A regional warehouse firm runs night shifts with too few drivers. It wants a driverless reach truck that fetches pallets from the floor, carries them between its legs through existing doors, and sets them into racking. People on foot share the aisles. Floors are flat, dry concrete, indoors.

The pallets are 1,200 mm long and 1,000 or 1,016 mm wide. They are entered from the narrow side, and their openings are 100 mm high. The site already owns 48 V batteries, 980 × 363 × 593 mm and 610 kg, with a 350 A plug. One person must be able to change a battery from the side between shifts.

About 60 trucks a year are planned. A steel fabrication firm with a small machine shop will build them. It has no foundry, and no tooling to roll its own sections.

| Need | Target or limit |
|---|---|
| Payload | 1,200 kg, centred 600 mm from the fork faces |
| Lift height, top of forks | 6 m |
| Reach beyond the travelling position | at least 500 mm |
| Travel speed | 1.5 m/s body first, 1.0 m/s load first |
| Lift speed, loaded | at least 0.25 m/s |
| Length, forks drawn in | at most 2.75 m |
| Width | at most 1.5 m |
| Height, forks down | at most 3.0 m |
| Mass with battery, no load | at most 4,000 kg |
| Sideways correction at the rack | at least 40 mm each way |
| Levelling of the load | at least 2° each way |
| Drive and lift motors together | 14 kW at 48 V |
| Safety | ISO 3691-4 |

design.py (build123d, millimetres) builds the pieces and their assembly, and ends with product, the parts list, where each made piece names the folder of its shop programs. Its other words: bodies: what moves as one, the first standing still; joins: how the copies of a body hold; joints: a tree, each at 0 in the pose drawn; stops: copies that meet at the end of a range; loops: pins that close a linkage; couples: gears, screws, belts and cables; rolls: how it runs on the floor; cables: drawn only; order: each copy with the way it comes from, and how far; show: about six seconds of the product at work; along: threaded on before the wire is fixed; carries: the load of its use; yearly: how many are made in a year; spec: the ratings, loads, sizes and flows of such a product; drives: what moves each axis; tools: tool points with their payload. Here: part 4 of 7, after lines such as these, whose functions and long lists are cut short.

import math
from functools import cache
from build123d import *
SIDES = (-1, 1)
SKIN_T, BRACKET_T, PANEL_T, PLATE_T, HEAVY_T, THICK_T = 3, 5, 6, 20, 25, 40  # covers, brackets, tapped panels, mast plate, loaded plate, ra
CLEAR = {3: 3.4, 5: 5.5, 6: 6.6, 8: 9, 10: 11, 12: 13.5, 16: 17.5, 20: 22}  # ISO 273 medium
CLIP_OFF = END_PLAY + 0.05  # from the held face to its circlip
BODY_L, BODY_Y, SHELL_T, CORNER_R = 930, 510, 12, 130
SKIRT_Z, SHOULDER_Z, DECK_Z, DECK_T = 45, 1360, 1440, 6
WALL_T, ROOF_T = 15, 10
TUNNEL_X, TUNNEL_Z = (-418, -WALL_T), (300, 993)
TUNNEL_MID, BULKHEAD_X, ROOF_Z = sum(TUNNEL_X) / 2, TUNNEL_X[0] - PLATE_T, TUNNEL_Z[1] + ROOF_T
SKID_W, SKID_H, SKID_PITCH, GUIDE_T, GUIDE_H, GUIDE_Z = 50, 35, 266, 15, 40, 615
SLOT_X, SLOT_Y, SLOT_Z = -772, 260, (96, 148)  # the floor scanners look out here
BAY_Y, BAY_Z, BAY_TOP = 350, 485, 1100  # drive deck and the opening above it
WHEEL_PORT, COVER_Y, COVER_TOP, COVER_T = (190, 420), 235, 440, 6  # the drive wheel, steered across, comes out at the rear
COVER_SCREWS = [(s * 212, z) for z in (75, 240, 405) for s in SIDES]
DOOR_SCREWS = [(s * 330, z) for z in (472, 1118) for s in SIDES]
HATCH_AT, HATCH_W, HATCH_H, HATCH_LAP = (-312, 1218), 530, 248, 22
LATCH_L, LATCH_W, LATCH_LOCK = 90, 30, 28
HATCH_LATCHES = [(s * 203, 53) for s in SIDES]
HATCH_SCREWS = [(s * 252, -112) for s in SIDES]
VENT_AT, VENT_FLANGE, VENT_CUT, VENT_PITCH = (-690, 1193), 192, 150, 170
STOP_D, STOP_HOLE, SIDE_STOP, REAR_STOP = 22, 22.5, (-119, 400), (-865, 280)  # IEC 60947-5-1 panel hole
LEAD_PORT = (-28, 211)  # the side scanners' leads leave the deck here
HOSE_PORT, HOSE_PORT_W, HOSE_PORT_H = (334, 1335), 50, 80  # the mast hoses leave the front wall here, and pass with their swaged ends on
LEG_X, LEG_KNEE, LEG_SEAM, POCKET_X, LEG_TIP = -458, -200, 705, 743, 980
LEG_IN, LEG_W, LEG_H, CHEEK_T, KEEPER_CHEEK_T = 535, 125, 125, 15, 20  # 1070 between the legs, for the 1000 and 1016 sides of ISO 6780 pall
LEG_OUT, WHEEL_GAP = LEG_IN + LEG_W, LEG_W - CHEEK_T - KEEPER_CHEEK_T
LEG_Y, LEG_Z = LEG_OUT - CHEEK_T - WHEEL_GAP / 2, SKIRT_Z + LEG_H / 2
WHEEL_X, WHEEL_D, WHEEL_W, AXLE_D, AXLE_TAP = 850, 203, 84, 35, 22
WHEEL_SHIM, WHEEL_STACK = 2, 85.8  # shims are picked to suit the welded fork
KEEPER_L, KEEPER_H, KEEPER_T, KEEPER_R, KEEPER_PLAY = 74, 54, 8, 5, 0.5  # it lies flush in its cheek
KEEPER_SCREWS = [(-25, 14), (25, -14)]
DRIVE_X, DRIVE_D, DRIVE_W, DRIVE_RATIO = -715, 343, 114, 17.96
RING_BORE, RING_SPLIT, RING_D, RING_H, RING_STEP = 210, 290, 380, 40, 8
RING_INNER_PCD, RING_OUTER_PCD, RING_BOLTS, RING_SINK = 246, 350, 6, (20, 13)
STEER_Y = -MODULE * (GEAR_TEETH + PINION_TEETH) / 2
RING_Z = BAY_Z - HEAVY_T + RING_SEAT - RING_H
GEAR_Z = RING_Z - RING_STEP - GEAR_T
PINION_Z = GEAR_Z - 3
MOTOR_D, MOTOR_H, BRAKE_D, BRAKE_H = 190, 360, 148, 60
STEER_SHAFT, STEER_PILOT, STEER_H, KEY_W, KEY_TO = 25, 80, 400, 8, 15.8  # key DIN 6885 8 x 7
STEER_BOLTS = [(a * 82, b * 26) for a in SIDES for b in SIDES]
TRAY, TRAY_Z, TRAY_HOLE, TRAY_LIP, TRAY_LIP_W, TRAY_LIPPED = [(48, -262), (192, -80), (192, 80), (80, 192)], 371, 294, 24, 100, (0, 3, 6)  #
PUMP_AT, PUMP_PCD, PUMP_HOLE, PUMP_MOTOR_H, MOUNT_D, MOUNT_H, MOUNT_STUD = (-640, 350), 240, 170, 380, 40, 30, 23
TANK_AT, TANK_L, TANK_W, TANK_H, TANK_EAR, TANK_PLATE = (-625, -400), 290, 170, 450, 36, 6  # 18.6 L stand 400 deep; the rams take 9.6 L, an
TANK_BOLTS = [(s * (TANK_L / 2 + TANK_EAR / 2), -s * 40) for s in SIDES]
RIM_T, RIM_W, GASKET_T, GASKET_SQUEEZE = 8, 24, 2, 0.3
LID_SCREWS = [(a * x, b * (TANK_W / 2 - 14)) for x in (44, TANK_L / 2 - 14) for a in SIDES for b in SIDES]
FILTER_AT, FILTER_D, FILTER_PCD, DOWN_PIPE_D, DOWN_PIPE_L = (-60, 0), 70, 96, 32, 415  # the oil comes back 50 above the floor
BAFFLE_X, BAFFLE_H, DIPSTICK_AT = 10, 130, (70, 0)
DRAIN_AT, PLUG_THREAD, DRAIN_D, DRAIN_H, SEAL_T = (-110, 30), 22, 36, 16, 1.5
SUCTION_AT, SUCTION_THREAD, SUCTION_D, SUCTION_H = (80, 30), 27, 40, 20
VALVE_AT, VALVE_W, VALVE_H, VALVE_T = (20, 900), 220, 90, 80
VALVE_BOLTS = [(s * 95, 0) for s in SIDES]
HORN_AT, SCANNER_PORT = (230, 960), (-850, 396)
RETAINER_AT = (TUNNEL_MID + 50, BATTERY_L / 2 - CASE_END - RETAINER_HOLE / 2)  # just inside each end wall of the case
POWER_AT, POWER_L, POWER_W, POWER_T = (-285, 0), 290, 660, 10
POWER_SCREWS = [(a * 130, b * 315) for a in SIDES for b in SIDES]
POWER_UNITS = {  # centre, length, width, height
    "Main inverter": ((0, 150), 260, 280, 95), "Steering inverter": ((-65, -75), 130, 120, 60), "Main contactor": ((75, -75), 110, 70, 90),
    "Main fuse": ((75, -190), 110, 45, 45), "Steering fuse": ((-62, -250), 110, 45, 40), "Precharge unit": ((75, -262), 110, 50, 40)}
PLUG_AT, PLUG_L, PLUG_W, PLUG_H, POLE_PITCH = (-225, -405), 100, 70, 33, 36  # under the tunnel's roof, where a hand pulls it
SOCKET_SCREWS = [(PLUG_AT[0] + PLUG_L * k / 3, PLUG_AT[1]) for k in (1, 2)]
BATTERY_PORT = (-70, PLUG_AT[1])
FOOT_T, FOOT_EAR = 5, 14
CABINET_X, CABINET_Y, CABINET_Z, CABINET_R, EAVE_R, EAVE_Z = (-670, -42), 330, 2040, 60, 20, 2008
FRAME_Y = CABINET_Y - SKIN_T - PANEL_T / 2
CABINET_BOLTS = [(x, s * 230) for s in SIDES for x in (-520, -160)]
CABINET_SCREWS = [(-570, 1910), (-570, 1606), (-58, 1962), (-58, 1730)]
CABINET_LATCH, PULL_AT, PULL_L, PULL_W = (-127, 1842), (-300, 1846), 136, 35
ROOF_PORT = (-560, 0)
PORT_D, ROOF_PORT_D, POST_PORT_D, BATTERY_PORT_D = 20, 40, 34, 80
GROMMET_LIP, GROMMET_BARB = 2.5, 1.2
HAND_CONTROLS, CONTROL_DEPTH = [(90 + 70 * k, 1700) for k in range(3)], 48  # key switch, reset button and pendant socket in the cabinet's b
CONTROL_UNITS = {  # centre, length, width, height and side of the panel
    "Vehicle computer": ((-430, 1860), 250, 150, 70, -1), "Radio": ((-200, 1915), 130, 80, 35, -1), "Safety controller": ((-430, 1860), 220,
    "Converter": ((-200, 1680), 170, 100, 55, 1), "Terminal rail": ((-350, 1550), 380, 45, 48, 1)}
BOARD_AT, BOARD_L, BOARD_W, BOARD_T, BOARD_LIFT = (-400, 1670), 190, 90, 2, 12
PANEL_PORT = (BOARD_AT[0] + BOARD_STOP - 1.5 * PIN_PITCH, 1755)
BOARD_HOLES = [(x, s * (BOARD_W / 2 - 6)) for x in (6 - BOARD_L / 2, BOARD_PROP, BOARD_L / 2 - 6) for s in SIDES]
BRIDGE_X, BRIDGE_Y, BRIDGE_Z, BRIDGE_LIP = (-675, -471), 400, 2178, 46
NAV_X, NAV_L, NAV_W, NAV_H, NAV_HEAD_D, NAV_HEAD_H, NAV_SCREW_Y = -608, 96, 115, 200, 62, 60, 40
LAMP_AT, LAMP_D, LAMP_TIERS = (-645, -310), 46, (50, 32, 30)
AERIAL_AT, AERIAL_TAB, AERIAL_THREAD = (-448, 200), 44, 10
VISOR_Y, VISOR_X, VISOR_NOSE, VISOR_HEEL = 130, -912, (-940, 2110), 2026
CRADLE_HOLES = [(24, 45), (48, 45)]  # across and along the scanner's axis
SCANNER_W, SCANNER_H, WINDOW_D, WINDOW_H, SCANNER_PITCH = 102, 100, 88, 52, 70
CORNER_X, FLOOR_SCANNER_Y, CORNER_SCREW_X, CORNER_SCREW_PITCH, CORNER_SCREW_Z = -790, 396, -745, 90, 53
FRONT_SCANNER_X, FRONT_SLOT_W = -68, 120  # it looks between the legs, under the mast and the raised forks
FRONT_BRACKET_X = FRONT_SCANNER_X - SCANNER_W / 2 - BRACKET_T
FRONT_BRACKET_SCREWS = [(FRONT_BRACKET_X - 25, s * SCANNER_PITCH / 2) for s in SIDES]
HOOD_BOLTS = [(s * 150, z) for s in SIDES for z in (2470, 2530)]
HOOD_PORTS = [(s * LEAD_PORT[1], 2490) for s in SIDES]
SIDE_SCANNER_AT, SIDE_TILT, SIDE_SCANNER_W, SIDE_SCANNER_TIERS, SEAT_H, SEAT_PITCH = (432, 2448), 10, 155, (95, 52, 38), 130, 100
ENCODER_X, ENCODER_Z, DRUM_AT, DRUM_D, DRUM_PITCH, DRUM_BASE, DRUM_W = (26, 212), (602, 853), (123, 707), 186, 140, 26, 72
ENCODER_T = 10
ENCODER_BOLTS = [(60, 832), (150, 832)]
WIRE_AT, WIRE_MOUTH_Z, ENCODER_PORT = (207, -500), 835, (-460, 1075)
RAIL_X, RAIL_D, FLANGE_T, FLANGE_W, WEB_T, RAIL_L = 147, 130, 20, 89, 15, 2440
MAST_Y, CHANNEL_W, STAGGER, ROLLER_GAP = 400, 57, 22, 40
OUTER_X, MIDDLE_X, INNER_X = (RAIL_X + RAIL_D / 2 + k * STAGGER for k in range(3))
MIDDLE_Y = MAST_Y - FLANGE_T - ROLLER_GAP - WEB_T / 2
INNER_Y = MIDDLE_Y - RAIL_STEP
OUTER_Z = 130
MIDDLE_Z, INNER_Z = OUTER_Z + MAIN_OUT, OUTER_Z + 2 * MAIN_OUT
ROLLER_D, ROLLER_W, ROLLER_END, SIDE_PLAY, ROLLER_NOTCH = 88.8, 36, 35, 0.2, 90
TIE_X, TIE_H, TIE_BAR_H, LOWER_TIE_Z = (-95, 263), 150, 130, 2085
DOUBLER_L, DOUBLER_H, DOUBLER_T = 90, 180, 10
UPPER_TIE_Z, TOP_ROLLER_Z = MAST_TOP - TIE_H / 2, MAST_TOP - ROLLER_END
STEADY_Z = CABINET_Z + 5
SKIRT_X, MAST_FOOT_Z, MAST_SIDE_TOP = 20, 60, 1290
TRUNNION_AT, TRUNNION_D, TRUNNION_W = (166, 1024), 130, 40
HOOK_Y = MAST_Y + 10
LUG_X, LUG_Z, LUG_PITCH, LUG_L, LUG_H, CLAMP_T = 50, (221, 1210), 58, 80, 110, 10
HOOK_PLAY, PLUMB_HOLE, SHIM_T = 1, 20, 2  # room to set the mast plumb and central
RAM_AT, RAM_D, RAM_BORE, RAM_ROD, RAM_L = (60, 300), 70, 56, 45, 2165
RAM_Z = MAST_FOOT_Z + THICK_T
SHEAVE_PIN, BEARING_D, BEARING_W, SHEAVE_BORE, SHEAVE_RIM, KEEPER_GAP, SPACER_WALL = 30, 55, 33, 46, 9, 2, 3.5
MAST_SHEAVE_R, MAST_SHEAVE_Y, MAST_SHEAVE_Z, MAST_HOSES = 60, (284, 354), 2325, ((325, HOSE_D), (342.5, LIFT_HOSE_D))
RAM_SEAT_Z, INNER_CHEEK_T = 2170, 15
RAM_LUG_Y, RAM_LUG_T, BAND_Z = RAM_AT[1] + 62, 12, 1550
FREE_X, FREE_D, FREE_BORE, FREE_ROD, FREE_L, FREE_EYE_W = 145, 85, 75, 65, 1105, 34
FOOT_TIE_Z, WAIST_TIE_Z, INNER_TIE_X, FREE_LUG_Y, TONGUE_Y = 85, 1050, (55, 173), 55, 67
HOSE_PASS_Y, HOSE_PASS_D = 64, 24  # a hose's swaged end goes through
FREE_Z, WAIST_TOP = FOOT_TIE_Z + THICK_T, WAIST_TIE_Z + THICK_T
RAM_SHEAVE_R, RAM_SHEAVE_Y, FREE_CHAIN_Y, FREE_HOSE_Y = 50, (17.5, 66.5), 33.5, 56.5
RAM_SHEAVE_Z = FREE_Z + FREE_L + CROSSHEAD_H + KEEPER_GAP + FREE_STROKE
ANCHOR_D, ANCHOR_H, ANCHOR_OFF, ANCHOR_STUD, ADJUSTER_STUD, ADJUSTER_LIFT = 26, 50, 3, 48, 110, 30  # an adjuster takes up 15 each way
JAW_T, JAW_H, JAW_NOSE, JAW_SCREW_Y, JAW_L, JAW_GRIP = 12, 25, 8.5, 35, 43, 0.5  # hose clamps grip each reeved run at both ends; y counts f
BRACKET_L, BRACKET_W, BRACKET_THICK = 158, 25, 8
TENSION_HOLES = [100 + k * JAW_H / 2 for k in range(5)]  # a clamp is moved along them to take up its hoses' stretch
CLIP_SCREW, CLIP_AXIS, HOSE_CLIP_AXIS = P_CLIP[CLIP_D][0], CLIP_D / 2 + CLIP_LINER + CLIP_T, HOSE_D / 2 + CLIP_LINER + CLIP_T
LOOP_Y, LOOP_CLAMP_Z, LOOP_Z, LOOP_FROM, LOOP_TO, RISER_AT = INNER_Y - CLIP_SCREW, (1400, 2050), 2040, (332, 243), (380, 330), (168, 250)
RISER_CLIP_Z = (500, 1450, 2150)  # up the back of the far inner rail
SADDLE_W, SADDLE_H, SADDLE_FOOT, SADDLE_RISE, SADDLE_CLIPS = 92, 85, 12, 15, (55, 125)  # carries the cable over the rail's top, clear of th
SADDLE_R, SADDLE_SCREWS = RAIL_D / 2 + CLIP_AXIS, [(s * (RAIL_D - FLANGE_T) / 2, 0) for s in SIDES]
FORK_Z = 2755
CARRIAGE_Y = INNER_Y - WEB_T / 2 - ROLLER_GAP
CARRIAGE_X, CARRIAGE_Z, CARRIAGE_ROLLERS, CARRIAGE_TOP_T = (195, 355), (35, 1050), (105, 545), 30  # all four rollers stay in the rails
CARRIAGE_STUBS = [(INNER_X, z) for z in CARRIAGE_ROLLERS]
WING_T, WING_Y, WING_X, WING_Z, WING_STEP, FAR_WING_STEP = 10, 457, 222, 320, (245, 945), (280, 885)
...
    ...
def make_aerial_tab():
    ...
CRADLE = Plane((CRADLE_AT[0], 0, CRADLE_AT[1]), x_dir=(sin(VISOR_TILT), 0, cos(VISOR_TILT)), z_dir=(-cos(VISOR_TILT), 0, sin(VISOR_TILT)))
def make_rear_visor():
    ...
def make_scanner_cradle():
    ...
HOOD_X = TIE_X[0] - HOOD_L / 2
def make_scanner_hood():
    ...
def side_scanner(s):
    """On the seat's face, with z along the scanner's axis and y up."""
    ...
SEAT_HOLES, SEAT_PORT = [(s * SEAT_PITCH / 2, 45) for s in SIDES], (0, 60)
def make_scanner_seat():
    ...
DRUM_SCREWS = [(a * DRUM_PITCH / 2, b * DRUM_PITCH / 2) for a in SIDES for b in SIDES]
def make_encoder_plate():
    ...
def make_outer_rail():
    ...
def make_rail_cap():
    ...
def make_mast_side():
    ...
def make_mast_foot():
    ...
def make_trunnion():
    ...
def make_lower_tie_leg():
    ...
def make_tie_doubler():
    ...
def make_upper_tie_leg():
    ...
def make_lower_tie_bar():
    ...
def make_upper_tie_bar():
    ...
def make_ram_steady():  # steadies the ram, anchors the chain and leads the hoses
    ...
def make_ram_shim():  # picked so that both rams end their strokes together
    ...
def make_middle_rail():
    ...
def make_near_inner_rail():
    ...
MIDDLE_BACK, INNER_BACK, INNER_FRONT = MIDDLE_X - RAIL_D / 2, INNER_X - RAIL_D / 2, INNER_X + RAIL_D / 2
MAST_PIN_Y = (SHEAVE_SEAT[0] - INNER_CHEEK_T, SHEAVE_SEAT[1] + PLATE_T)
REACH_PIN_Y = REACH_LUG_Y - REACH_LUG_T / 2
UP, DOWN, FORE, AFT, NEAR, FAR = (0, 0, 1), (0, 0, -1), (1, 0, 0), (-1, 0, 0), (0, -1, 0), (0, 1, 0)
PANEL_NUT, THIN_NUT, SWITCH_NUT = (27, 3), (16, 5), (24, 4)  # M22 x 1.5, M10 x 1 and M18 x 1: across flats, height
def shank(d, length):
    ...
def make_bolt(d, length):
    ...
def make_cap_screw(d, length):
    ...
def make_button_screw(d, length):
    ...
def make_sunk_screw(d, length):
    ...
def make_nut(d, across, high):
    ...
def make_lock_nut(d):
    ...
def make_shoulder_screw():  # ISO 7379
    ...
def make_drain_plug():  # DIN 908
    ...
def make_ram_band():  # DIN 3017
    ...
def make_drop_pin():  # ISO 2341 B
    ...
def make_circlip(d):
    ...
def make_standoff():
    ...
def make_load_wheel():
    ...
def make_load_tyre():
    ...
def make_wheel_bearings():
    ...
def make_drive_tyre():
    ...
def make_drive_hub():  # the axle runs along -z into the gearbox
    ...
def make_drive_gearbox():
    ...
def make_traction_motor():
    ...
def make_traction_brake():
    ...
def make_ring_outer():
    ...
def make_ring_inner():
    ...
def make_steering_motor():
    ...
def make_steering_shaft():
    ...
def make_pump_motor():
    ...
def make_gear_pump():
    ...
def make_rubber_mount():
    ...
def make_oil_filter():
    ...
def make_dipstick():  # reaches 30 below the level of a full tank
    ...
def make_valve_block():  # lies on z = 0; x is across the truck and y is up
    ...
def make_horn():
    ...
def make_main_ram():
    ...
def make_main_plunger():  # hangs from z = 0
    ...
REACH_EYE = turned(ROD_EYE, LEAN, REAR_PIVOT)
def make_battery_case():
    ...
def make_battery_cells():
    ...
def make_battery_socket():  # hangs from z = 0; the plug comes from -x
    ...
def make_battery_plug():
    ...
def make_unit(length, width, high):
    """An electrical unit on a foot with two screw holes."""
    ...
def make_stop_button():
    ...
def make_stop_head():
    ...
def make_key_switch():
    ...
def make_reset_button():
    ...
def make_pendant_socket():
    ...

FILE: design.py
def make_grommet(hole, t, length=None):
    """Lines a hole or slot in a wall that spans z = -t to 0: a head above, a barb below."""
    with BuildPart() as grommet:
        for grow, z, high, mode in ((GROMMET_LIP, 0, GROMMET_LIP, Mode.ADD), (0, 0, -t, Mode.ADD), (GROMMET_BARB, -t, -GROMMET_LIP, Mode.ADD),
                                    (-GROMMET_LIP, GROMMET_LIP, -t - 2 * GROMMET_LIP, Mode.SUBTRACT)):
            with BuildSketch(Plane.XY.offset(z)):
                if length:
                    SlotOverall(length + 2 * grow, hole + 2 * grow, rotation=90)
                else:
                    Circle(hole / 2 + grow)
            extrude(amount=high, mode=mode)
    return grommet.part


def make_latch():
    with BuildPart() as latch:
        block(-LATCH_W / 2, LATCH_W / 2, -LATCH_L / 2, LATCH_L / 2, 0, 4, 3)
        block(3.2 - LATCH_W / 2, LATCH_W / 2 - 3.2, 3.2 - LATCH_L / 2, LATCH_L / 2 - 3.2, 0.2 - SKIN_T, 0, 2)
        block(-10, 10, 14, 38, 2, 4, 2, Mode.SUBTRACT)
        bore([(0, -LATCH_LOCK, 4)], DOWN, CLEAR[6], 8)
    return latch.part


def make_latch_barrel():
    with BuildPart() as barrel:
        lathe(shank(6, 16) + [(3, 0), (8, 0), (8, 3, 1), (0, 3)])
        block(-1, 1, -4, 4, 1, 3, mode=Mode.SUBTRACT)
    return barrel.part


def make_door_pull():
    x, y = PULL_L / 2 - 4.1, PULL_W / 2 - 4.1
    with BuildPart() as pull:
        block(-PULL_L / 2, PULL_L / 2, -PULL_W / 2, PULL_W / 2, 0, 2, 3)
        block(-x, x, -y, y, -18, 0, 2)
        with BuildSketch(Plane.YZ.offset(-20)):
            for s in SIDES:
                outline([(s * y, -SKIN_T - 0.05), (s * (y + 0.5), -SKIN_T - 0.05), (s * y, -SKIN_T - 4)])
        extrude(amount=40)
        block(1.5 - x, x - 1.5, 1.5 - y, y - 1.5, -16.5, 2, 1, Mode.SUBTRACT)
    return pull.part


def make_vent_frame():
    w, cut = VENT_FLANGE / 2, VENT_CUT / 2
    with BuildPart() as frame:
        block(-w, w, -w, w, 0, 3, 6)
        block(-cut - 3, cut + 3, -cut - 3, cut + 3, 3, 12, 6)
        block(4 - cut, cut - 4, 4 - cut, cut - 4, 0, 12, 2, Mode.SUBTRACT)
        bore([(a * VENT_PITCH / 2, b * VENT_PITCH / 2, 0) for a in SIDES for b in SIDES], UP, CLEAR[5], 3)
    return frame.part


def make_vent_louvre():
    w = VENT_CUT / 2 - 4
    with BuildPart() as louvre:
        block(-w, w, -w, w, 0, 3, 2)
        with BuildSketch(Plane.YZ.offset(2 - w)):
            with GridLocations(10, 0, 13, 1):
                outline([(1, 3), (4, 3), (-1, 11), (-4, 11)])
        extrude(amount=2 * w - 4)
    return louvre.part


def make_vent_fan():
    w = VENT_CUT / 2 - 1
    with BuildPart() as fan:
        block(-w, w, -w, w, -60, 0, 6)
        bore([(0, 0, 0)], DOWN, 116, 60)
        boss([(0, 0, -60)], UP, 54, 38)
        add([Rot(0, 0, 72 * k) * Pos(20, -20, -42) * Rot(25, 0, 0) * Solid.make_box(42, 30, 2) for k in range(5)])
    return fan.part


def make_scanner():  # its back faces +x
    w = SCANNER_W / 2
    with BuildPart() as body:
        with BuildSketch():
            outline([(w, -w, 5), (w, w, 5), (-w, w, 40), (-w, -w, 40)])
        extrude(amount=SCANNER_H)
        bore([(0, s * SCANNER_PITCH / 2, 0) for s in SIDES], UP, 5, 10)
        bore([(w, s * SCANNER_PITCH / 2, SCANNER_H + WINDOW_H / 2 - CORNER_SCREW_Z) for s in SIDES], AFT, 5, 10)
    return body.part


def make_scanner_window():
    with BuildPart() as window:
        lathe([(0, SCANNER_H), (WINDOW_D / 2 - 8, SCANNER_H), (WINDOW_D / 2, SCANNER_H + WINDOW_H - 10), (WINDOW_D / 2, SCANNER_H + WINDOW_H, 3), (0, SCANNER_H + WINDOW_H)])
    return window.part


def make_side_scanner():
    r, (foot, window, cap) = SIDE_SCANNER_W / 2, SIDE_SCANNER_TIERS
    with BuildPart() as body:
        for z, high in ((0, foot), (foot + window, cap)):
            with BuildSketch(Plane.XY.offset(z)):
                outline([(-r, -r, r), (r, -r, r), (r, r + 5, 6), (-r, r + 5, 6)])
            extrude(amount=high)
        block(-r + 8, r - 8, r - 12, r + 5, foot, foot + window)
        bore([(*p, 0) for p in SEAT_HOLES], UP, 6, 12)
    return body.part


def make_side_window():
    r, (foot, window, _) = SIDE_SCANNER_W / 2, SIDE_SCANNER_TIERS
    with BuildPart() as cone:
        lathe([(0, foot), (r - 20, foot), (r - 2, foot + window), (0, foot + window)])
        block(-r, r, r - 12, r, foot, foot + window, mode=Mode.SUBTRACT)
    return cone.part


def make_nav_body():
    with BuildPart() as body:
        block(-NAV_L / 2, NAV_L / 2 - 8, -NAV_W / 2, NAV_W / 2, 0, NAV_H - 35, 6)
        bore([(x - NAV_X, y, 0) for x, y in NAV_SCREWS], UP, 6, 12)
    return body.part


def make_nav_head():
    r = NAV_HEAD_D / 2
    with BuildPart() as head:
        block(NAV_L / 2 - 8, NAV_L / 2, -NAV_W / 2, NAV_W / 2, 0, NAV_H - 35)
        block(-NAV_L / 2, NAV_L / 2, -NAV_W / 2, NAV_W / 2, NAV_H - 35, NAV_H - 8, 6)
        lathe([(0, NAV_H - 8), (NAV_L / 2, NAV_H - 8), (r + 3, NAV_H + 2), (r - 2, NAV_H + NAV_HEAD_H, 8), (0, NAV_H + NAV_HEAD_H)])
    return head.part


def make_lamp_base():
    with BuildPart() as base:
        lathe([(0, -10), (STOP_D / 2, -10), (STOP_D / 2, 0), (LAMP_D / 2, 0), (LAMP_D / 2, LAMP_TIERS[0]), (0, LAMP_TIERS[0])])
    return base.part


def make_lamp_lens(tier):
    z = sum(LAMP_TIERS[:tier])
    with BuildPart() as lens:
        lathe([(0, z), (LAMP_D / 2, z), (LAMP_D / 2, z + LAMP_TIERS[tier], 2), (0, z + LAMP_TIERS[tier])])
    return lens.part


def make_aerial():
    with BuildPart() as aerial:
        lathe(shank(AERIAL_THREAD, 22) + [(AERIAL_THREAD / 2, 0), (11, 0), (11, 18), (9, 20), (8, 52, 5), (0, 52)])
    return aerial.part


def make_encoder_base():
    w = DRUM_PITCH / 2 + 19
    with BuildPart() as base:
        block(-w, w, -w, w, 0, DRUM_BASE, 10)
        bore([(*p, 0) for p in DRUM_SCREWS], UP, CLEAR[6], DRUM_BASE)
    return base.part


ENCODER_Y = HOOK_Y + HEAVY_T + ENCODER_T


def make_encoder_drum():
    top = DRUM_BASE + DRUM_W
    with BuildPart() as drum:
        lathe([(0, DRUM_BASE), (DRUM_D / 2, DRUM_BASE), (DRUM_D / 2, top, 4), (46, top), (46, top - 8), (30, top - 8), (30, top + 48, 4), (0, top + 48)])
        bore([(*p, DRUM_BASE) for p in DRUM_SCREWS], UP, 52, DRUM_W)
        boss([(WIRE_AT[0] - DRUM_AT[0], 0, -WIRE_AT[1] - ENCODER_Y)], FAR, 14, WIRE_MOUTH_Z - DRUM_AT[1])
    return drum.part


def make_encoder_plug():
    with BuildPart() as plug:
        boss([(0, 30, DRUM_BASE + DRUM_W + 28)], FAR, 22, 62)
    return plug.part


def make_encoder_collar():
    with BuildPart() as collar:
        lathe([(30, DRUM_BASE + DRUM_W - 8), (46, DRUM_BASE + DRUM_W - 8), (46, DRUM_BASE + DRUM_W + 8, 2), (30, DRUM_BASE + DRUM_W + 8)])
    return collar.part


def make_wire_eye():
    with BuildPart() as eye:
        lathe(shank(5, 8) + [(2.5, 0), (8, 0), (8, 30), (4, 36), (4, 66), (0, 70)])
    return eye.part


PALLET_SCANNER_Y = BRACKET_T - GUARD_Y


def make_pallet_scanner():
    with BuildPart() as body:
        block(GUARD_X[0] + 6, GUARD_X[1] - 6, PALLET_SCANNER_Y, PALLET_SCANNER_Y + 72, GUARD_Z[0] + 7, GUARD_Z[1] - 16, 3)
        bore([(x, PALLET_SCANNER_Y, z) for x, z in GUARD_SCREWS], FAR, 6, 10)
    return body.part


def make_pallet_window():
    with BuildPart() as window:
        lathe([(0, -58), (30, -58, 6), (35, 0), (0, 0)])
    return window.part


# Places. Of a pair, the first copy is on the near side (-y).

MIDDLE, INNER, CARRIAGE = Pos(0, 0, MIDDLE_Z), Pos(0, 0, INNER_Z), Pos(0, 0, FORK_Z)
INNER_ARMS = CARRIAGE * Pos(REAR_PIVOT[0], 0, REAR_PIVOT[1]) * Rot(0, -LEAN, 0)
OUTER_ARMS = CARRIAGE * Pos(FRONT_PIVOT[0], 0, FRONT_PIVOT[1]) * Rot(0, LEAN, 0)
FLAP = CARRIAGE * Pos(FLAP_AT[0], 0, FLAP_AT[1]) * Rot(0, -FLAP_ANGLE, 0)
DRIVE, STEER, PUMP = Pos(DRIVE_X, 0, 0), Pos(DRIVE_X, STEER_Y, BAY_Z), Pos(*PUMP_AT, BAY_Z + MOUNT_H)
TANK, POWER = Pos(*TANK_AT, BAY_Z), Pos(*POWER_AT, ROOF_Z)
RIM_Z, TRACK_ROLLER_Z = BAY_Z + TANK_PLATE + TANK_H, REAR_PIVOT[1] - ARM_DROP
LID_Z = RIM_Z + RIM_T + GASKET_T - GASKET_SQUEEZE + TANK_PLATE
DRAIN = TANK * facing((*DRAIN_AT, -DRAIN_H), DOWN)
NEAR_FLIP = {-1: Rot(180, 0, 0), 1: Location()}  # turns a far piece over for the near side
ABOUT_FACE = {-1: Rot(0, 0, 180), 1: Location()}


def pair(y, x=0, z=0, on=Location(), turn=None):
    return [on * Pos(x, s * y, z) * (turn[s] if turn else Location()) for s in SIDES]


def wall(x, y, z, s):
    """On a side face that looks toward s * y, with its own y up."""
    return Plane((x, y, z), x_dir=(-s, 0, 0), z_dir=(0, s, 0)).location


def outward(y, points, on=Location(), way=1):
    """At each (x, z) on both sides, looking away from the centre plane (or toward it, if way is -1)."""
    return [on * wall(x, s * y, z, s * way) for s in SIDES for x, z in points]


def upright(points, z, on=Location(), way=UP):
    return [on * facing((x, y, z), way) for x, y in points]


def on_both(points):
    return [(x, s * y) for s in SIDES for x, y in points]


def strut(base, eye, y, s=1):
    """A cylinder's frame: z from its base pin toward its rod eye."""
    way = Vector(eye[0] - base[0], 0, eye[1] - base[1])
    return CARRIAGE * Plane((base[0], s * y, base[1]), x_dir=Vector(0, s, 0).cross(way), z_dir=way).location


def control_place(unit):
    (x, z), way = unit[0], unit[4]
    return wall(x, way * PANEL_T / 2, z, way)


def copies(piece, places):
    return [place * piece for place in places]


OUTSIDE = BODY_Y + SKIN_T
WHEELS = outward(LEG_Y, [(WHEEL_X, WHEEL_D / 2)])
KEEPERS = outward(LEG_IN, [(WHEEL_X, WHEEL_D / 2)], way=-1)
HAND_PLACES = [Plane((CABINET_X[0], *p), x_dir=NEAR, z_dir=AFT).location for p in HAND_CONTROLS]
PLUG = Pos(*PLUG_AT, TUNNEL_Z[1])
VENTS = outward(BODY_Y, [VENT_AT])
LATCHES = outward(OUTSIDE, moved(HATCH_LATCHES, HATCH_AT)) + [p * Rot(0, 0, s * 90) for s, p in zip(SIDES, outward(CABINET_Y, [CABINET_LATCH]))]
FLOOR_SCANNERS = pair(FLOOR_SCANNER_Y, CORNER_X - SCANNER_W / 2, SLOT_Z[1] + SCANNER_H, turn={s: Rot(180, 0, 0) for s in SIDES})
SCANNERS = [*FLOOR_SCANNERS, CRADLE.location, Pos(FRONT_SCANNER_X, 0, SLOT_Z[1] + SCANNER_H) * Rot(0, 180, 0)]
SIDE_SEATS = [side_scanner(s).location for s in SIDES]
ENCODER = wall(DRUM_AT[0], -ENCODER_Y, DRUM_AT[1], -1)
BOARD = wall(BOARD_AT[0], -PANEL_T / 2 - BOARD_LIFT, BOARD_AT[1], -1)
RAIL_MID = RAIL_L / 2
END_FOR_END = {-1: Rot(0, 180, 0), 1: Location()}
MAST_ROLLERS = (outward(MAST_Y - FLANGE_T, [(MIDDLE_X, TOP_ROLLER_Z)], way=-1)
                + outward(MIDDLE_Y + WEB_T / 2, [(OUTER_X, ROLLER_END)], MIDDLE) + outward(MIDDLE_Y - WEB_T / 2, [(INNER_X, RAIL_L - ROLLER_END)], MIDDLE, -1)
                + outward(INNER_Y + WEB_T / 2, [(MIDDLE_X, ROLLER_END)], INNER) + outward(CARRIAGE_Y, CARRIAGE_STUBS, CARRIAGE))
TRACK_ROLLERS = outward(INNER_ARM_Y - HEAVY_T / 2, [(0, -ARM_L)], INNER_ARMS, -1) + outward(OUTER_ARM_Y + HEAVY_T / 2, [(0, -ARM_L)], OUTER_ARMS)
ADJUSTERS = pair(RAM_AT[1], RAM_AT[0] - MAST_SHEAVE_R, STEADY_Z + PLATE_T) + pair(FREE_CHAIN_Y, FREE_X - RAM_SHEAVE_R - ANCHOR_OFF, WAIST_TOP, INNER)
ANCHORS = pair(RAM_AT[1], RAM_AT[0] + MAST_SHEAVE_R, FOOT_TIE_Z, INNER) + pair(FREE_CHAIN_Y, FREE_X + RAM_SHEAVE_R + ANCHOR_OFF, CARRIAGE_Z[0], CARRIAGE)
SADDLE = INNER * Pos(INNER_X, INNER_Y, RAIL_L)
REACH_SWITCH = CARRIAGE * Pos(*REACH_SWITCH_AT, 0)


def clip(on, point, screw, way):
    """On a face that looks that way, with its screw on that side of the cable."""
    return on * Plane(point, x_dir=screw, z_dir=way).location


RISER_CLIPS = [clip(INNER, (INNER_BACK, RISER_AT[1], z), FAR, AFT) for z in RISER_CLIP_Z]
LOOP_CLIPS = [clip(INNER, (INNER_FRONT, LOOP_Y, z), FAR, FORE) for z in LOOP_CLAMP_Z]
ARCH_CLIPS = [clip(SADDLE, (SADDLE_R * cos(angle), -WEB_T / 2, SADDLE_RISE + SADDLE_R * sin(angle)), (-cos(angle), 0, -sin(angle)), NEAR) for angle in SADDLE_CLIPS]
BACK_CLIPS = {s: [clip(CARRIAGE, (CARRIAGE_X[1] - WING_T, s * y, z), (0, s, 0), AFT) for y, z in WING_CLIPS[s]] for s in SIDES}
EDGE_CLIPS = {s: [clip(CARRIAGE, (EDGE_CLIP_X + CLIP_SCREW, s * y, CARRIAGE_Z[1]), AFT, UP) for y in (WING_EDGE_Y, TOP_EDGE_Y)] for s in SIDES}
CLIPS = RISER_CLIPS + LOOP_CLIPS + ARCH_CLIPS + BACK_CLIPS[-1] + BACK_CLIPS[1] + EDGE_CLIPS[-1] + EDGE_CLIPS[1]
HOSE_CLIPS = ([clip(CARRIAGE, (HOSE_CLIP_X, s * (CARRIAGE_Y - HEAVY_T), z), FORE, (0, -s, 0)) for s in SIDES for z in HOSE_CLIP_Z]
              + [clip(CARRIAGE, (HOSE_CLIP_X, s * HOSE_CLIP_Y, CARRIAGE_Z[0]), FORE, UP) for s in SIDES])


def clamp_station(on, hose, root, way, behind_it):
    """The clamps of both sides, at a hose's (x, y). Each bracket stands (1) or hangs (-1) from the height root, in front of its clamp (1) or behind it (-1)."""
    (x, y), z = hose, root + way * (sum(TENSION_HOLES[-2:]) if way > 0 else sum(TENSION_HOLES[:2])) / 2
    brackets = [p * NEAR_FLIP[way] for p in pair(y + JAW_SCREW_Y, x + behind_it * (JAW_T + BRACKET_THICK / 2), root, on)]
    return brackets, [p * END_FOR_END[behind_it] for p in pair(y, x, z, on, NEAR_FLIP)]


STATIONS = [clamp_station(Location(), (RAM_AT[0] - MAST_SHEAVE_R, MAST_HOSES[0][0]), STEADY_Z, -1, 1),  # under the ram steadies
            clamp_station(INNER, (RAM_AT[0] + MAST_SHEAVE_R, MAST_HOSES[0][0]), FOOT_TIE_Z, 1, 1),  # on the chain arms
            clamp_station(INNER, (FREE_X - RAM_SHEAVE_R, HOSE_PASS_Y), WAIST_TIE_Z, -1, -1),  # under the waist tie
            clamp_station(CARRIAGE, (FREE_X + RAM_SHEAVE_R, FREE_HOSE_Y), CARRIAGE_Z[0], 1, 1)]  # on the anchor bar
CLAMP_BRACKETS, CLAMPS = ([place for station in STATIONS for place in station[k]] for k in (0, 1))
CORNER_SCREWS = outward(BODY_Y, [(CORNER_SCREW_X, sum(SLOT_Z) / 2 + s * CORNER_SCREW_PITCH / 2) for s in SIDES])
AERIALS = pair(AERIAL_AT[1], AERIAL_AT[0], BRIDGE_Z - 20 + BRACKET_T)
MAST_SHEAVES = outward(MAST_SHEAVE_Y[0], [(RAM_AT[0], MAST_SHEAVE_Z)], MIDDLE)
RAM_SHEAVES = outward(RAM_SHEAVE_Y[0], [(FREE_X, RAM_SHEAVE_Z)], INNER)
REACH_CYLINDERS = [strut(REACH_BASE, REACH_EYE, REACH_Y, s) for s in SIDES]
TILT_CYLINDER = strut(TILT_BASE, TILT_EYE, 0)
SHIFTER = CARRIAGE * Pos(SHIFT_AT[0], 0, SHIFT_AT[1])
INNER_FACE, OUTER_FACE = INNER_ARM_Y - HEAVY_T / 2, OUTER_ARM_Y + HEAVY_T / 2
FRAME_FACE = FRAME_SIDE_Y + PLATE_T
TRACK_X = (TRACK_D + TRACK_BAR_T) / 2
PIN_CLIPS = [CARRIAGE * wall(x, s * (y + way * CLIP_OFF), z, s * way) for (x, z), ends in (
    (REACH_BASE, ((REACH_PIN_Y, -1), (CARRIAGE_Y, 1))), (REACH_EYE, ((REACH_PIN_Y, -1), (INNER_FACE + HEAVY_T, 1))), (TILT_BASE, ((HEAD_Y, 1),))) for y, way in ends for s in SIDES]
KEY_PLATES = ([p * Pos(0, key_edge(SHEAVE_PIN), 0) for p in outward(MAST_PIN_Y[1], [(RAM_AT[0], MAST_SHEAVE_Z)], MIDDLE)]
              + [CARRIAGE * wall(REAR_PIVOT[0], CARRIAGE_Y, REAR_PIVOT[1], 1) * Pos(0, key_edge(PIVOT_D), 0)])


def behind(places, t):
    """The far face of a plate of thickness t that those places stand on."""
    return [place * Pos(0, 0, -t) * Rot(180, 0, 0) for place in places]


if __name__ == "__main__":
    assembly = Compound(children=[
        Location() * make_shell(),  # Shell-1
        Pos(-WALL_T, 0, 0) * make_front_wall(),  # Front wall-1
        Pos(BULKHEAD_X, 0, 0) * make_bulkhead(),  # Bulkhead-1
        Pos(0, 0, TUNNEL_Z[0] - PLATE_T) * make_tunnel_floor(),  # Tunnel floor-1
        Pos(0, 0, TUNNEL_Z[1]) * make_tunnel_roof(),  # Tunnel roof-1
        *copies(make_retainer_block(), pair(RETAINER_AT[1], RETAINER_AT[0], ROOF_Z)),  # Retainer block
        *copies(make_battery_skid(), [Pos(TUNNEL_MID + s * SKID_PITCH / 2, 0, TUNNEL_Z[0] + SKID_H / 2) for s in SIDES]),  # Battery skid
        *copies(make_battery_guide(), [Pos(x - s * GUIDE_T / 2, 0, GUIDE_Z) * ABOUT_FACE[-s] for s, x in zip(SIDES, TUNNEL_X)]),  # Battery guide
        Pos(0, 0, BAY_Z - HEAVY_T) * make_drive_deck(),  # Drive deck-1
        Location() * make_top_deck(),  # Top deck-1
        *copies(make_leg(), pair(0, 0, LEG_Z, turn=NEAR_FLIP)),  # Leg
        *copies(make_outer_cheek(), pair(LEG_OUT - CHEEK_T / 2, WHEEL_X, WHEEL_D / 2)),  # Outer cheek
        Pos(WHEEL_X, -LEG_IN - KEEPER_CHEEK_T / 2, WHEEL_D / 2) * make_near_inner_cheek(),  # Near inner cheek-1
        Pos(WHEEL_X, LEG_IN + KEEPER_CHEEK_T / 2, WHEEL_D / 2) * make_inner_cheek(),  # Inner cheek-1
        *copies(make_leg_nose(), pair(LEG_IN + LEG_W / 2, LEG_TIP, LEG_Z, turn=NEAR_FLIP)),  # Leg nose
        *copies(make_mast_hook(), pair(HOOK_Y + HEAVY_T / 2)),  # Mast hook
        *copies(make_mast_lug(), [p for z in LUG_Z for p in pair(MAST_Y - PLATE_T - SHIM_T - HEAVY_T / 2, 0, z)]),  # Mast lug
        *copies(make_load_wheel(), WHEELS),  # Load wheel
        *copies(make_load_tyre(), WHEELS),  # Load tyre
        *copies(make_wheel_bearings(), WHEELS),  # Wheel bearings
        *copies(ring(AXLE_D, AXLE_D + 10, WHEEL_SHIM), [p * Pos(0, 0, s * (WHEEL_STACK + WHEEL_SHIM) / 2 - WHEEL_SHIM / 2) for p in WHEELS for s in SIDES]),  # Wheel shim
        *copies(make_wheel_axle(), behind(KEEPERS, KEEPER_T)),  # Wheel axle
        *copies(make_axle_keeper(), KEEPERS),  # Axle keeper
        *copies(make_sunk_screw(8, 20), KEEPERS),  # Axle screw
        *copies(make_sunk_screw(6, 16), [p * Pos(*at) for p in KEEPERS for at in KEEPER_SCREWS]),  # Keeper screw
        *copies(make_corner_bracket(), pair(FLOOR_SCANNER_Y, 0, sum(SLOT_Z) / 2, turn=NEAR_FLIP)),  # Corner bracket
        *copies(make_button_screw(10, 30), CORNER_SCREWS),  # Corner screw
        *copies(make_lock_nut(10), behind(CORNER_SCREWS, SHELL_T + BRACKET_T)),  # Corner nut
        *copies(make_scanner(), SCANNERS),  # Scanner
        *copies(make_scanner_window(), SCANNERS),  # Scanner window
        *copies(make_cap_screw(5, 12), [facing((CORNER_X + BRACKET_T, k * FLOOR_SCANNER_Y + s * SCANNER_PITCH / 2, sum(SLOT_Z) / 2 + CORNER_SCREW_Z), FORE) for k in SIDES for s in SIDES]
                + [facing((FRONT_BRACKET_X, *p), AFT) for p in FRONT_SCANNER_HOLES]),  # Floor scanner screw
        Location() * make_front_bracket(),  # Front bracket-1
        *copies(make_button_screw(8, 20), upright(FRONT_BRACKET_SCREWS, TUNNEL_Z[0] - PLATE_T - BRACKET_T, way=DOWN)),  # Front bracket screw

        DRIVE * Pos(0, 0, RING_Z) * make_ring_outer(),  # Slewing ring outer-1
        DRIVE * Pos(0, 0, RING_Z) * make_ring_inner(),  # Slewing ring inner-1
        *copies(make_cap_screw(12, 45), upright(bolt_circle(RING_OUTER_PCD, RING_BOLTS), RING_Z + RING_SINK[1], DRIVE, DOWN)),  # Ring bolt
        DRIVE * Pos(0, 0, GEAR_Z) * make_ring_gear(),  # Ring gear-1

        *copies(make_sunk_screw(8, 35), upright(GEAR_SCREWS, GEAR_Z, DRIVE, DOWN)),  # Gear screw
        DRIVE * make_drive_gearbox(),  # Drive gearbox-1
        DRIVE * Pos(0, 0, RING_Z + RING_H) * make_traction_motor(),  # Traction motor-1
        DRIVE * Pos(0, 0, RING_Z + RING_H + MOTOR_H) * make_traction_brake(),  # Traction brake-1
        DRIVE * wall(0, 0, DRIVE_D / 2, 1) * make_drive_hub(),  # Drive hub-1
        DRIVE * wall(0, 0, DRIVE_D / 2, 1) * make_drive_tyre(),  # Drive tyre-1
        *copies(make_cap_screw(12, 70), upright(GEARBOX_BOLTS, RING_Z + RING_H - RING_STEP - RING_SINK[1], DRIVE)),  # Gearbox bolt
        DRIVE * Pos(0, 0, RING_Z + RING_H - RING_STEP) * make_steering_dog(),  # Steering dog-1
        *copies(make_cap_screw(12, 100), upright(DOG_BOLTS, RING_Z + RING_H - RING_STEP + PLATE_T, DRIVE)),  # Dog bolt
        STEER * make_steering_motor(),  # Steering motor-1
        STEER * Rot(0, 0, 90) * make_steering_shaft(),  # Steering shaft-1
        Pos(DRIVE_X, STEER_Y, PINION_Z) * Rot(0, 0, 90) * make_steering_pinion(),  # Steering pinion-1
        facing((DRIVE_X, STEER_Y, PINION_Z - CLIP_OFF), DOWN) * make_circlip(STEER_SHAFT),  # Pinion circlip-1
        *copies(make_bolt(10, 35), upright(STEER_BOLTS, 14, STEER)),  # Steering bolt
        DRIVE * Pos(0, 0, TRAY_Z) * make_gear_guard(),  # Gear guard-1
        *copies(make_button_screw(8, 16), upright(TRAY_SCREWS, BAY_Z - HEAVY_T - SKIN_T, DRIVE, DOWN)),  # Gear guard screw
        *copies(make_rubber_mount(), upright(bolt_circle(PUMP_PCD, 3), -MOUNT_H, PUMP)),  # Rubber mount
        PUMP * make_pump_motor(),  # Pump motor-1
        PUMP * make_gear_pump(),  # Gear pump-1
        *copies(make_lock_nut(8), upright(bolt_circle(PUMP_PCD, 3), 12, PUMP)),  # Pump nut
        TANK * make_tank_base(),  # Tank base-1
        TANK * Pos(*SUCTION_AT, -SUCTION_H) * make_suction_boss(),  # Suction boss-1
        TANK * Pos(*DRAIN_AT, -DRAIN_H) * make_drain_boss(),  # Drain boss-1
        DRAIN * ring(PLUG_THREAD + 0.2, 27, SEAL_T),  # Drain seal-1
        DRAIN * Pos(0, 0, SEAL_T) * make_drain_plug(),  # Drain plug-1
        TANK * Pos(BAFFLE_X, 0, TANK_PLATE) * make_tank_baffle(),  # Tank baffle-1
        *copies(make_tank_wall(), [TANK * Pos(0, 0, TANK_PLATE) * ABOUT_FACE[s] for s in SIDES]),  # Tank wall
        Pos(*TANK_AT, RIM_Z) * make_tank_rim(),  # Tank rim-1
        Pos(*TANK_AT, RIM_Z + RIM_T - GASKET_SQUEEZE / 2) * make_tank_gasket(),  # Tank gasket-1
        Pos(*TANK_AT, LID_Z - TANK_PLATE) * make_tank_lid(),  # Tank lid-1
        *copies(make_cap_screw(6, 16), upright(moved(LID_SCREWS, TANK_AT), LID_Z)),  # Lid screw
        Pos(*moved([DIPSTICK_AT], TANK_AT)[0], LID_Z) * make_dipstick(),  # Dipstick-1
        Pos(*moved([FILTER_AT], TANK_AT)[0], LID_Z) * make_oil_filter(),  # Oil filter-1
        *copies(make_cap_screw(6, 16), upright(moved(bolt_circle(FILTER_PCD, 2, 0, FILTER_AT), TANK_AT), LID_Z + 10)),  # Filter screw
        *copies(make_bolt(10, 25), upright(TANK_BOLTS, TANK_PLATE, TANK)),  # Tank bolt
        Plane((BULKHEAD_X, *VALVE_AT), x_dir=NEAR, z_dir=AFT).location * make_valve_block(),  # Valve block-1
        *copies(make_bolt(10, 35), [facing((BULKHEAD_X - 20, *p), AFT) for p in moved(VALVE_BOLTS, VALVE_AT)]),  # Valve bolt
        facing((BULKHEAD_X, *HORN_AT), AFT) * make_horn(),  # Horn-1

        POWER * make_power_panel(),  # Power panel-1
        POWER * Pos(*POWER_UNITS["Main inverter"][0], POWER_T) * make_unit(*POWER_UNITS["Main inverter"][1:]),  # Main inverter-1
        POWER * Pos(*POWER_UNITS["Steering inverter"][0], POWER_T) * make_unit(*POWER_UNITS["Steering inverter"][1:]),  # Steering inverter-1
        POWER * Pos(*POWER_UNITS["Main contactor"][0], POWER_T) * make_unit(*POWER_UNITS["Main contactor"][1:]),  # Main contactor-1
        POWER * Pos(*POWER_UNITS["Main fuse"][0], POWER_T) * make_unit(*POWER_UNITS["Main fuse"][1:]),  # Main fuse-1
        POWER * Pos(*POWER_UNITS["Steering fuse"][0], POWER_T) * make_unit(*POWER_UNITS["Steering fuse"][1:]),  # Steering fuse-1
        POWER * Pos(*POWER_UNITS["Precharge unit"][0], POWER_T) * make_unit(*POWER_UNITS["Precharge unit"][1:]),  # Precharge unit-1
        *copies(make_cap_screw(5, 12), upright([p for unit in POWER_UNITS.values() for p in feet(*unit[:3])], POWER_T + FOOT_T, POWER)),  # Power unit screw
        *copies(make_bolt(8, 20), upright(POWER_SCREWS, POWER_T, POWER)),  # Panel bolt
        Pos(TUNNEL_MID, 0, TUNNEL_Z[0] + SKID_H) * make_battery_case(),  # Battery case-1
        Pos(TUNNEL_MID, 0, TUNNEL_Z[0] + SKID_H) * make_battery_cells(),  # Battery cells-1
        PLUG * make_battery_socket(),  # Battery socket-1
        PLUG * make_battery_plug(),  # Battery plug-1
        *copies(make_cap_screw(6, 40), upright(SOCKET_SCREWS, TUNNEL_Z[1] - PLUG_H, way=DOWN)),  # Socket screw
        *copies(make_drop_pin(), pair(RETAINER_AT[1], RETAINER_AT[0], ROOF_Z + PLATE_T)),  # Battery retainer

        *copies(make_hatch(), pair(BODY_Y + SKIN_T / 2, *HATCH_AT)),  # Hatch
        *copies(make_hatch_peg(), outward(BODY_Y, moved(HATCH_SCREWS, HATCH_AT))),  # Hatch peg
        *copies(make_button_screw(5, 12), outward(OUTSIDE, moved(HATCH_SCREWS, HATCH_AT))),  # Hatch screw
        *copies(make_latch(), LATCHES),  # Latch
        *copies(make_latch_barrel(), [p * Pos(0, -LATCH_LOCK, 4) for p in LATCHES]),  # Latch barrel
        *copies(make_vent_frame(), VENTS),  # Vent frame
        *copies(make_vent_louvre(), VENTS),  # Vent louvre
        *copies(make_vent_fan(), VENTS),  # Vent fan
        *copies(make_button_screw(5, 12), outward(BODY_Y + 3, moved([(a * VENT_PITCH / 2, b * VENT_PITCH / 2) for a in SIDES for b in SIDES], VENT_AT))),  # Vent screw
        Location() * make_rear_door(),  # Rear door-1
        *copies(make_button_screw(8, 12), [facing((-BODY_L - SKIN_T, *p), AFT) for p in DOOR_SCREWS]),  # Rear door screw
        Pos(-BODY_L - COVER_T, 0, 0) * make_wheel_cover(),  # Wheel cover-1
        *copies(make_button_screw(8, 16), [facing((-BODY_L - COVER_T, *p), AFT) for p in COVER_SCREWS]),  # Wheel cover screw
        *copies(ring(STOP_HOLE, 60, 1), [p.location for p in STOP_PLACES]),  # Stop legend
        *copies(make_stop_button(), [p.location for p in STOP_PLACES]),  # Stop button
        *copies(make_stop_head(), [p.location for p in STOP_PLACES]),  # Stop head
        HAND_PLACES[0] * make_key_switch(),  # Key switch-1
        HAND_PLACES[1] * make_reset_button(),  # Reset button-1
        HAND_PLACES[2] * make_pendant_socket(),  # Pendant socket-1
        *copies(make_nut(STOP_D, *PANEL_NUT), behind([p.location for p in STOP_PLACES], DECK_T) + behind([Pos(*LAMP_AT, BRIDGE_Z)], BRACKET_T) + behind(HAND_PLACES, SKIN_T)),  # Panel nut
        *copies(make_grommet(PORT_D, DECK_T), pair(LEAD_PORT[1], LEAD_PORT[0], DECK_Z)),  # Deck grommet
        *copies(make_grommet(HOSE_PORT_W, WALL_T, HOSE_PORT_H), [Plane((0, s * HOSE_PORT[0], HOSE_PORT[1]), x_dir=FAR, z_dir=FORE).location for s in SIDES]),  # Hose grommet
        Pos(*BATTERY_PORT, ROOF_Z) * make_grommet(BATTERY_PORT_D, ROOF_T),  # Battery grommet-1
        facing((0, *ENCODER_PORT), FORE) * make_grommet(PORT_D, WALL_T),  # Wall grommet-1
        Pos(*ROOF_PORT, CABINET_Z) * make_grommet(ROOF_PORT_D, SKIN_T),  # Roof grommet-1
        Pos(*BRIDGE_PORT, BRIDGE_Z) * make_grommet(PORT_D, 2 * BRACKET_T),  # Bridge grommet-1
        wall(PANEL_PORT[0], PANEL_T / 2, PANEL_PORT[1], 1) * make_grommet(PORT_D, PANEL_T),  # Panel grommet-1
        *copies(make_grommet(PORT_D, SKIN_T), [facing((TIE_X[0], *p), FORE) for p in HOOD_PORTS]),  # Hood grommet
        CARRIAGE * Pos(ARCH_X[1], ARCH_Y, POST_Z[1]) * make_grommet(POST_PORT_D, BRACKET_T),  # Post grommet-1

        Pos(0, 0, DECK_Z) * make_cabinet_floor(),  # Cabinet floor-1
        Pos(0, 0, CABINET_FLOOR_Z) * make_cabinet_back(),  # Cabinet back-1
        Pos(CABINET_ROOM_X, 0, 0) * make_cabinet_front(),  # Cabinet front-1
        *copies(make_cabinet_frame(), pair(FRAME_Y)),  # Cabinet frame
        Location() * make_control_panel(),  # Control panel-1
        Pos(0, 0, CABINET_ROOF_Z) * make_cabinet_roof(),  # Cabinet roof-1
        *copies(make_bolt(6, 12), upright(CABINET_BOLTS, CABINET_FLOOR_Z)),  # Cabinet bolt
        *copies(make_cabinet_door(), pair(CABINET_Y - SKIN_T / 2)),  # Cabinet door
        *copies(make_button_screw(6, 10), outward(CABINET_Y, CABINET_SCREWS)),  # Cabinet door screw
        *copies(make_door_pull(), outward(CABINET_Y, [PULL_AT])),  # Door pull
        control_place(CONTROL_UNITS["Vehicle computer"]) * make_unit(*CONTROL_UNITS["Vehicle computer"][1:4]),  # Vehicle computer-1
        control_place(CONTROL_UNITS["Radio"]) * make_unit(*CONTROL_UNITS["Radio"][1:4]),  # Radio-1
        control_place(CONTROL_UNITS["Safety controller"]) * make_unit(*CONTROL_UNITS["Safety controller"][1:4]),  # Safety controller-1
        control_place(CONTROL_UNITS["Converter"]) * make_unit(*CONTROL_UNITS["Converter"][1:4]),  # Converter-1
        control_place(CONTROL_UNITS["Terminal rail"]) * make_unit(*CONTROL_UNITS["Terminal rail"][1:4]),  # Terminal rail-1
        *copies(make_cap_screw(5, 10), [p for unit in CONTROL_UNITS.values() for p in upright(feet((0, 0), *unit[1:3]), FOOT_T, control_place(unit))]),  # Control unit screw
        *copies(make_standoff(), upright(BOARD_HOLES, -BOARD_LIFT, BOARD)),  # Standoff
        BOARD * make_driver_board(),  # Driver board-1
        *copies(make_cap_screw(3, 8), upright(BOARD_HOLES, BOARD_T, BOARD)),  # Board screw
        Location() * make_bridge_strut(),  # Bridge strut-1
        Pos(0, 0, BRIDGE_Z - BRACKET_T) * make_sensor_bridge(),  # Sensor bridge-1
        *copies(make_aerial_tab(), pair(AERIAL_AT[1], AERIAL_AT[0], BRIDGE_Z - 20)),  # Aerial tab
        *copies(make_aerial(), AERIALS),  # Aerial
        *copies(make_nut(AERIAL_THREAD, *THIN_NUT), behind(AERIALS, BRACKET_T)),  # Aerial nut
        Pos(NAV_X, 0, BRIDGE_Z) * make_nav_body(),  # Navigation laser-1
        Pos(NAV_X, 0, BRIDGE_Z) * make_nav_head(),  # Navigation head-1
        *copies(make_bolt(6, 20), upright(NAV_SCREWS, BRIDGE_Z - 2 * BRACKET_T, way=DOWN)),  # Laser bolt
        Pos(*LAMP_AT, BRIDGE_Z) * make_lamp_base(),  # Lamp base-1
        Pos(*LAMP_AT, BRIDGE_Z) * make_lamp_lens(1),  # Red lens-1
        Pos(*LAMP_AT, BRIDGE_Z) * make_lamp_lens(2),  # Amber lens-1
        Location() * make_rear_visor(),  # Rear visor-1
        CRADLE.location * make_scanner_cradle(),  # Scanner cradle-1
        *copies(make_cap_screw(5, 12), upright(on_both([(0, SCANNER_PITCH / 2)]), -BRACKET_T, CRADLE.location, DOWN)),  # Rear scanner screw
        *copies(make_button_screw(5, 8), outward(VISOR_Y, CRADLE_HOLES, CRADLE.location)),  # Cradle screw
        Pos(HOOD_X, 0, 0) * make_scanner_hood(),  # Scanner hood-1
        *copies(make_scanner_seat(), SIDE_SEATS),  # Scanner seat
        *copies(make_side_scanner(), SIDE_SEATS),  # Side scanner
        *copies(make_side_window(), SIDE_SEATS),  # Side window
        *copies(make_cap_screw(6, 12), [p for seat in SIDE_SEATS for p in upright(SEAT_HOLES, -BRACKET_T, seat, DOWN)]),  # Side scanner screw
        *copies(make_bolt(10, 35), [facing((TIE_X[0] + PLATE_T, *p), FORE) for p in HOOD_BOLTS]),  # Hood bolt
        *copies(make_lock_nut(10), [facing((TIE_X[0] - SKIN_T, *p), AFT) for p in HOOD_BOLTS]),  # Hood nut
        Pos(0, ENCODER_T / 2 - ENCODER_Y, 0) * make_encoder_plate(),  # Encoder plate-1
        *copies(make_button_screw(8, 25), [wall(x, -ENCODER_Y, z, -1) for x, z in ENCODER_BOLTS]),  # Encoder plate screw
        ENCODER * make_encoder_base(),  # Encoder base-1
        ENCODER * make_encoder_drum(),  # Encoder drum-1
        ENCODER * make_encoder_collar(),  # Encoder collar-1
        ENCODER * make_encoder_plug(),  # Encoder plug-1
        *copies(make_cap_screw(6, 35), upright(DRUM_SCREWS, DRUM_BASE, ENCODER)),  # Encoder screw

        Pos(0, 0, MAST_FOOT_Z) * make_mast_foot(),  # Mast foot-1
        *copies(make_mast_side(), pair(MAST_Y - PLATE_T / 2)),  # Mast side
        *copies(make_outer_rail(), pair(MAST_Y, OUTER_X, OUTER_Z, turn={s: ABOUT_FACE[-s] for s in SIDES})),  # Outer rail
        *copies(make_rail_cap(), pair(MAST_Y - FLANGE_T / 2, MIDDLE_X, TOP_ROLLER_Z)),  # Rail cap
        *copies(make_trunnion(), outward(MAST_Y, [TRUNNION_AT])),  # Trunnion
        *copies(make_lower_tie_leg(), pair(MAST_Y + PLATE_T / 2, 0, LOWER_TIE_Z)),  # Lower tie leg
        *copies(make_tie_doubler(), pair(MAST_Y + PLATE_T + DOUBLER_T / 2, 0, LOWER_TIE_Z)),  # Tie doubler
        *copies(make_upper_tie_leg(), pair(MAST_Y + PLATE_T / 2, 0, UPPER_TIE_Z)),  # Upper tie leg
        Pos(TIE_X[0] + PLATE_T / 2, 0, STEADY_Z + TIE_BAR_H / 2) * make_lower_tie_bar(),  # Lower tie bar-1
        Pos(TIE_X[0], 0, 0) * make_upper_tie_bar(),  # Upper tie bar-1
        *copies(make_ram_steady(), pair(0, 0, STEADY_Z + PLATE_T / 2, turn=NEAR_FLIP)),  # Ram steady
        *copies(make_mast_clamp(), [p for z in LUG_Z for p in pair(MAST_Y + CLAMP_T / 2, 0, z)]),  # Mast clamp
        *copies(make_mast_shim(), [p for z in LUG_Z for p in pair(MAST_Y - PLATE_T - SHIM_T / 2, 0, z)]),  # Mast shim
        *copies(make_bolt(16, 55), outward(MAST_Y + CLAMP_T, [p for z in LUG_Z for p in moved(LUG_HOLES, (0, z))])),  # Mast bolt
        *copies(make_main_ram(), pair(RAM_AT[1], RAM_AT[0], RAM_Z, turn=ABOUT_FACE)),  # Main ram
        *copies(make_ram_band(), pair(RAM_AT[1], RAM_AT[0], BAND_Z, turn=ABOUT_FACE)),  # Ram band
        *copies(make_main_plunger(), pair(RAM_AT[1], RAM_AT[0], RAM_SEAT_Z - SHIM_T, MIDDLE)),  # Main plunger
        *copies(make_ram_shim(), pair(RAM_AT[1], RAM_AT[0], RAM_SEAT_Z - SHIM_T, MIDDLE)),  # Ram shim
        *copies(make_bolt(16, 60), upright(on_both([RAM_AT]), MAST_FOOT_Z, way=DOWN) + upright([(FREE_X, 0)], FOOT_TIE_Z, INNER, DOWN)),  # Ram foot bolt
        *copies(make_shoulder_screw(), pair(RAM_LUG_Y, RAM_AT[0], STEADY_Z + PLATE_T) + pair(FREE_LUG_Y, FREE_X, WAIST_TOP, INNER)),  # Ram lug bolt
        *copies(make_cap_screw(12, 45), pair(RAM_AT[1], RAM_AT[0], RAM_SEAT_Z + HEAVY_T, MIDDLE)),  # Plunger screw

        *copies(make_middle_rail(), pair(MIDDLE_Y, MIDDLE_X, RAIL_MID, MIDDLE, END_FOR_END)),  # Middle rail
        INNER * Pos(INNER_X, -INNER_Y, RAIL_MID) * make_near_inner_rail(),  # Near inner rail-1
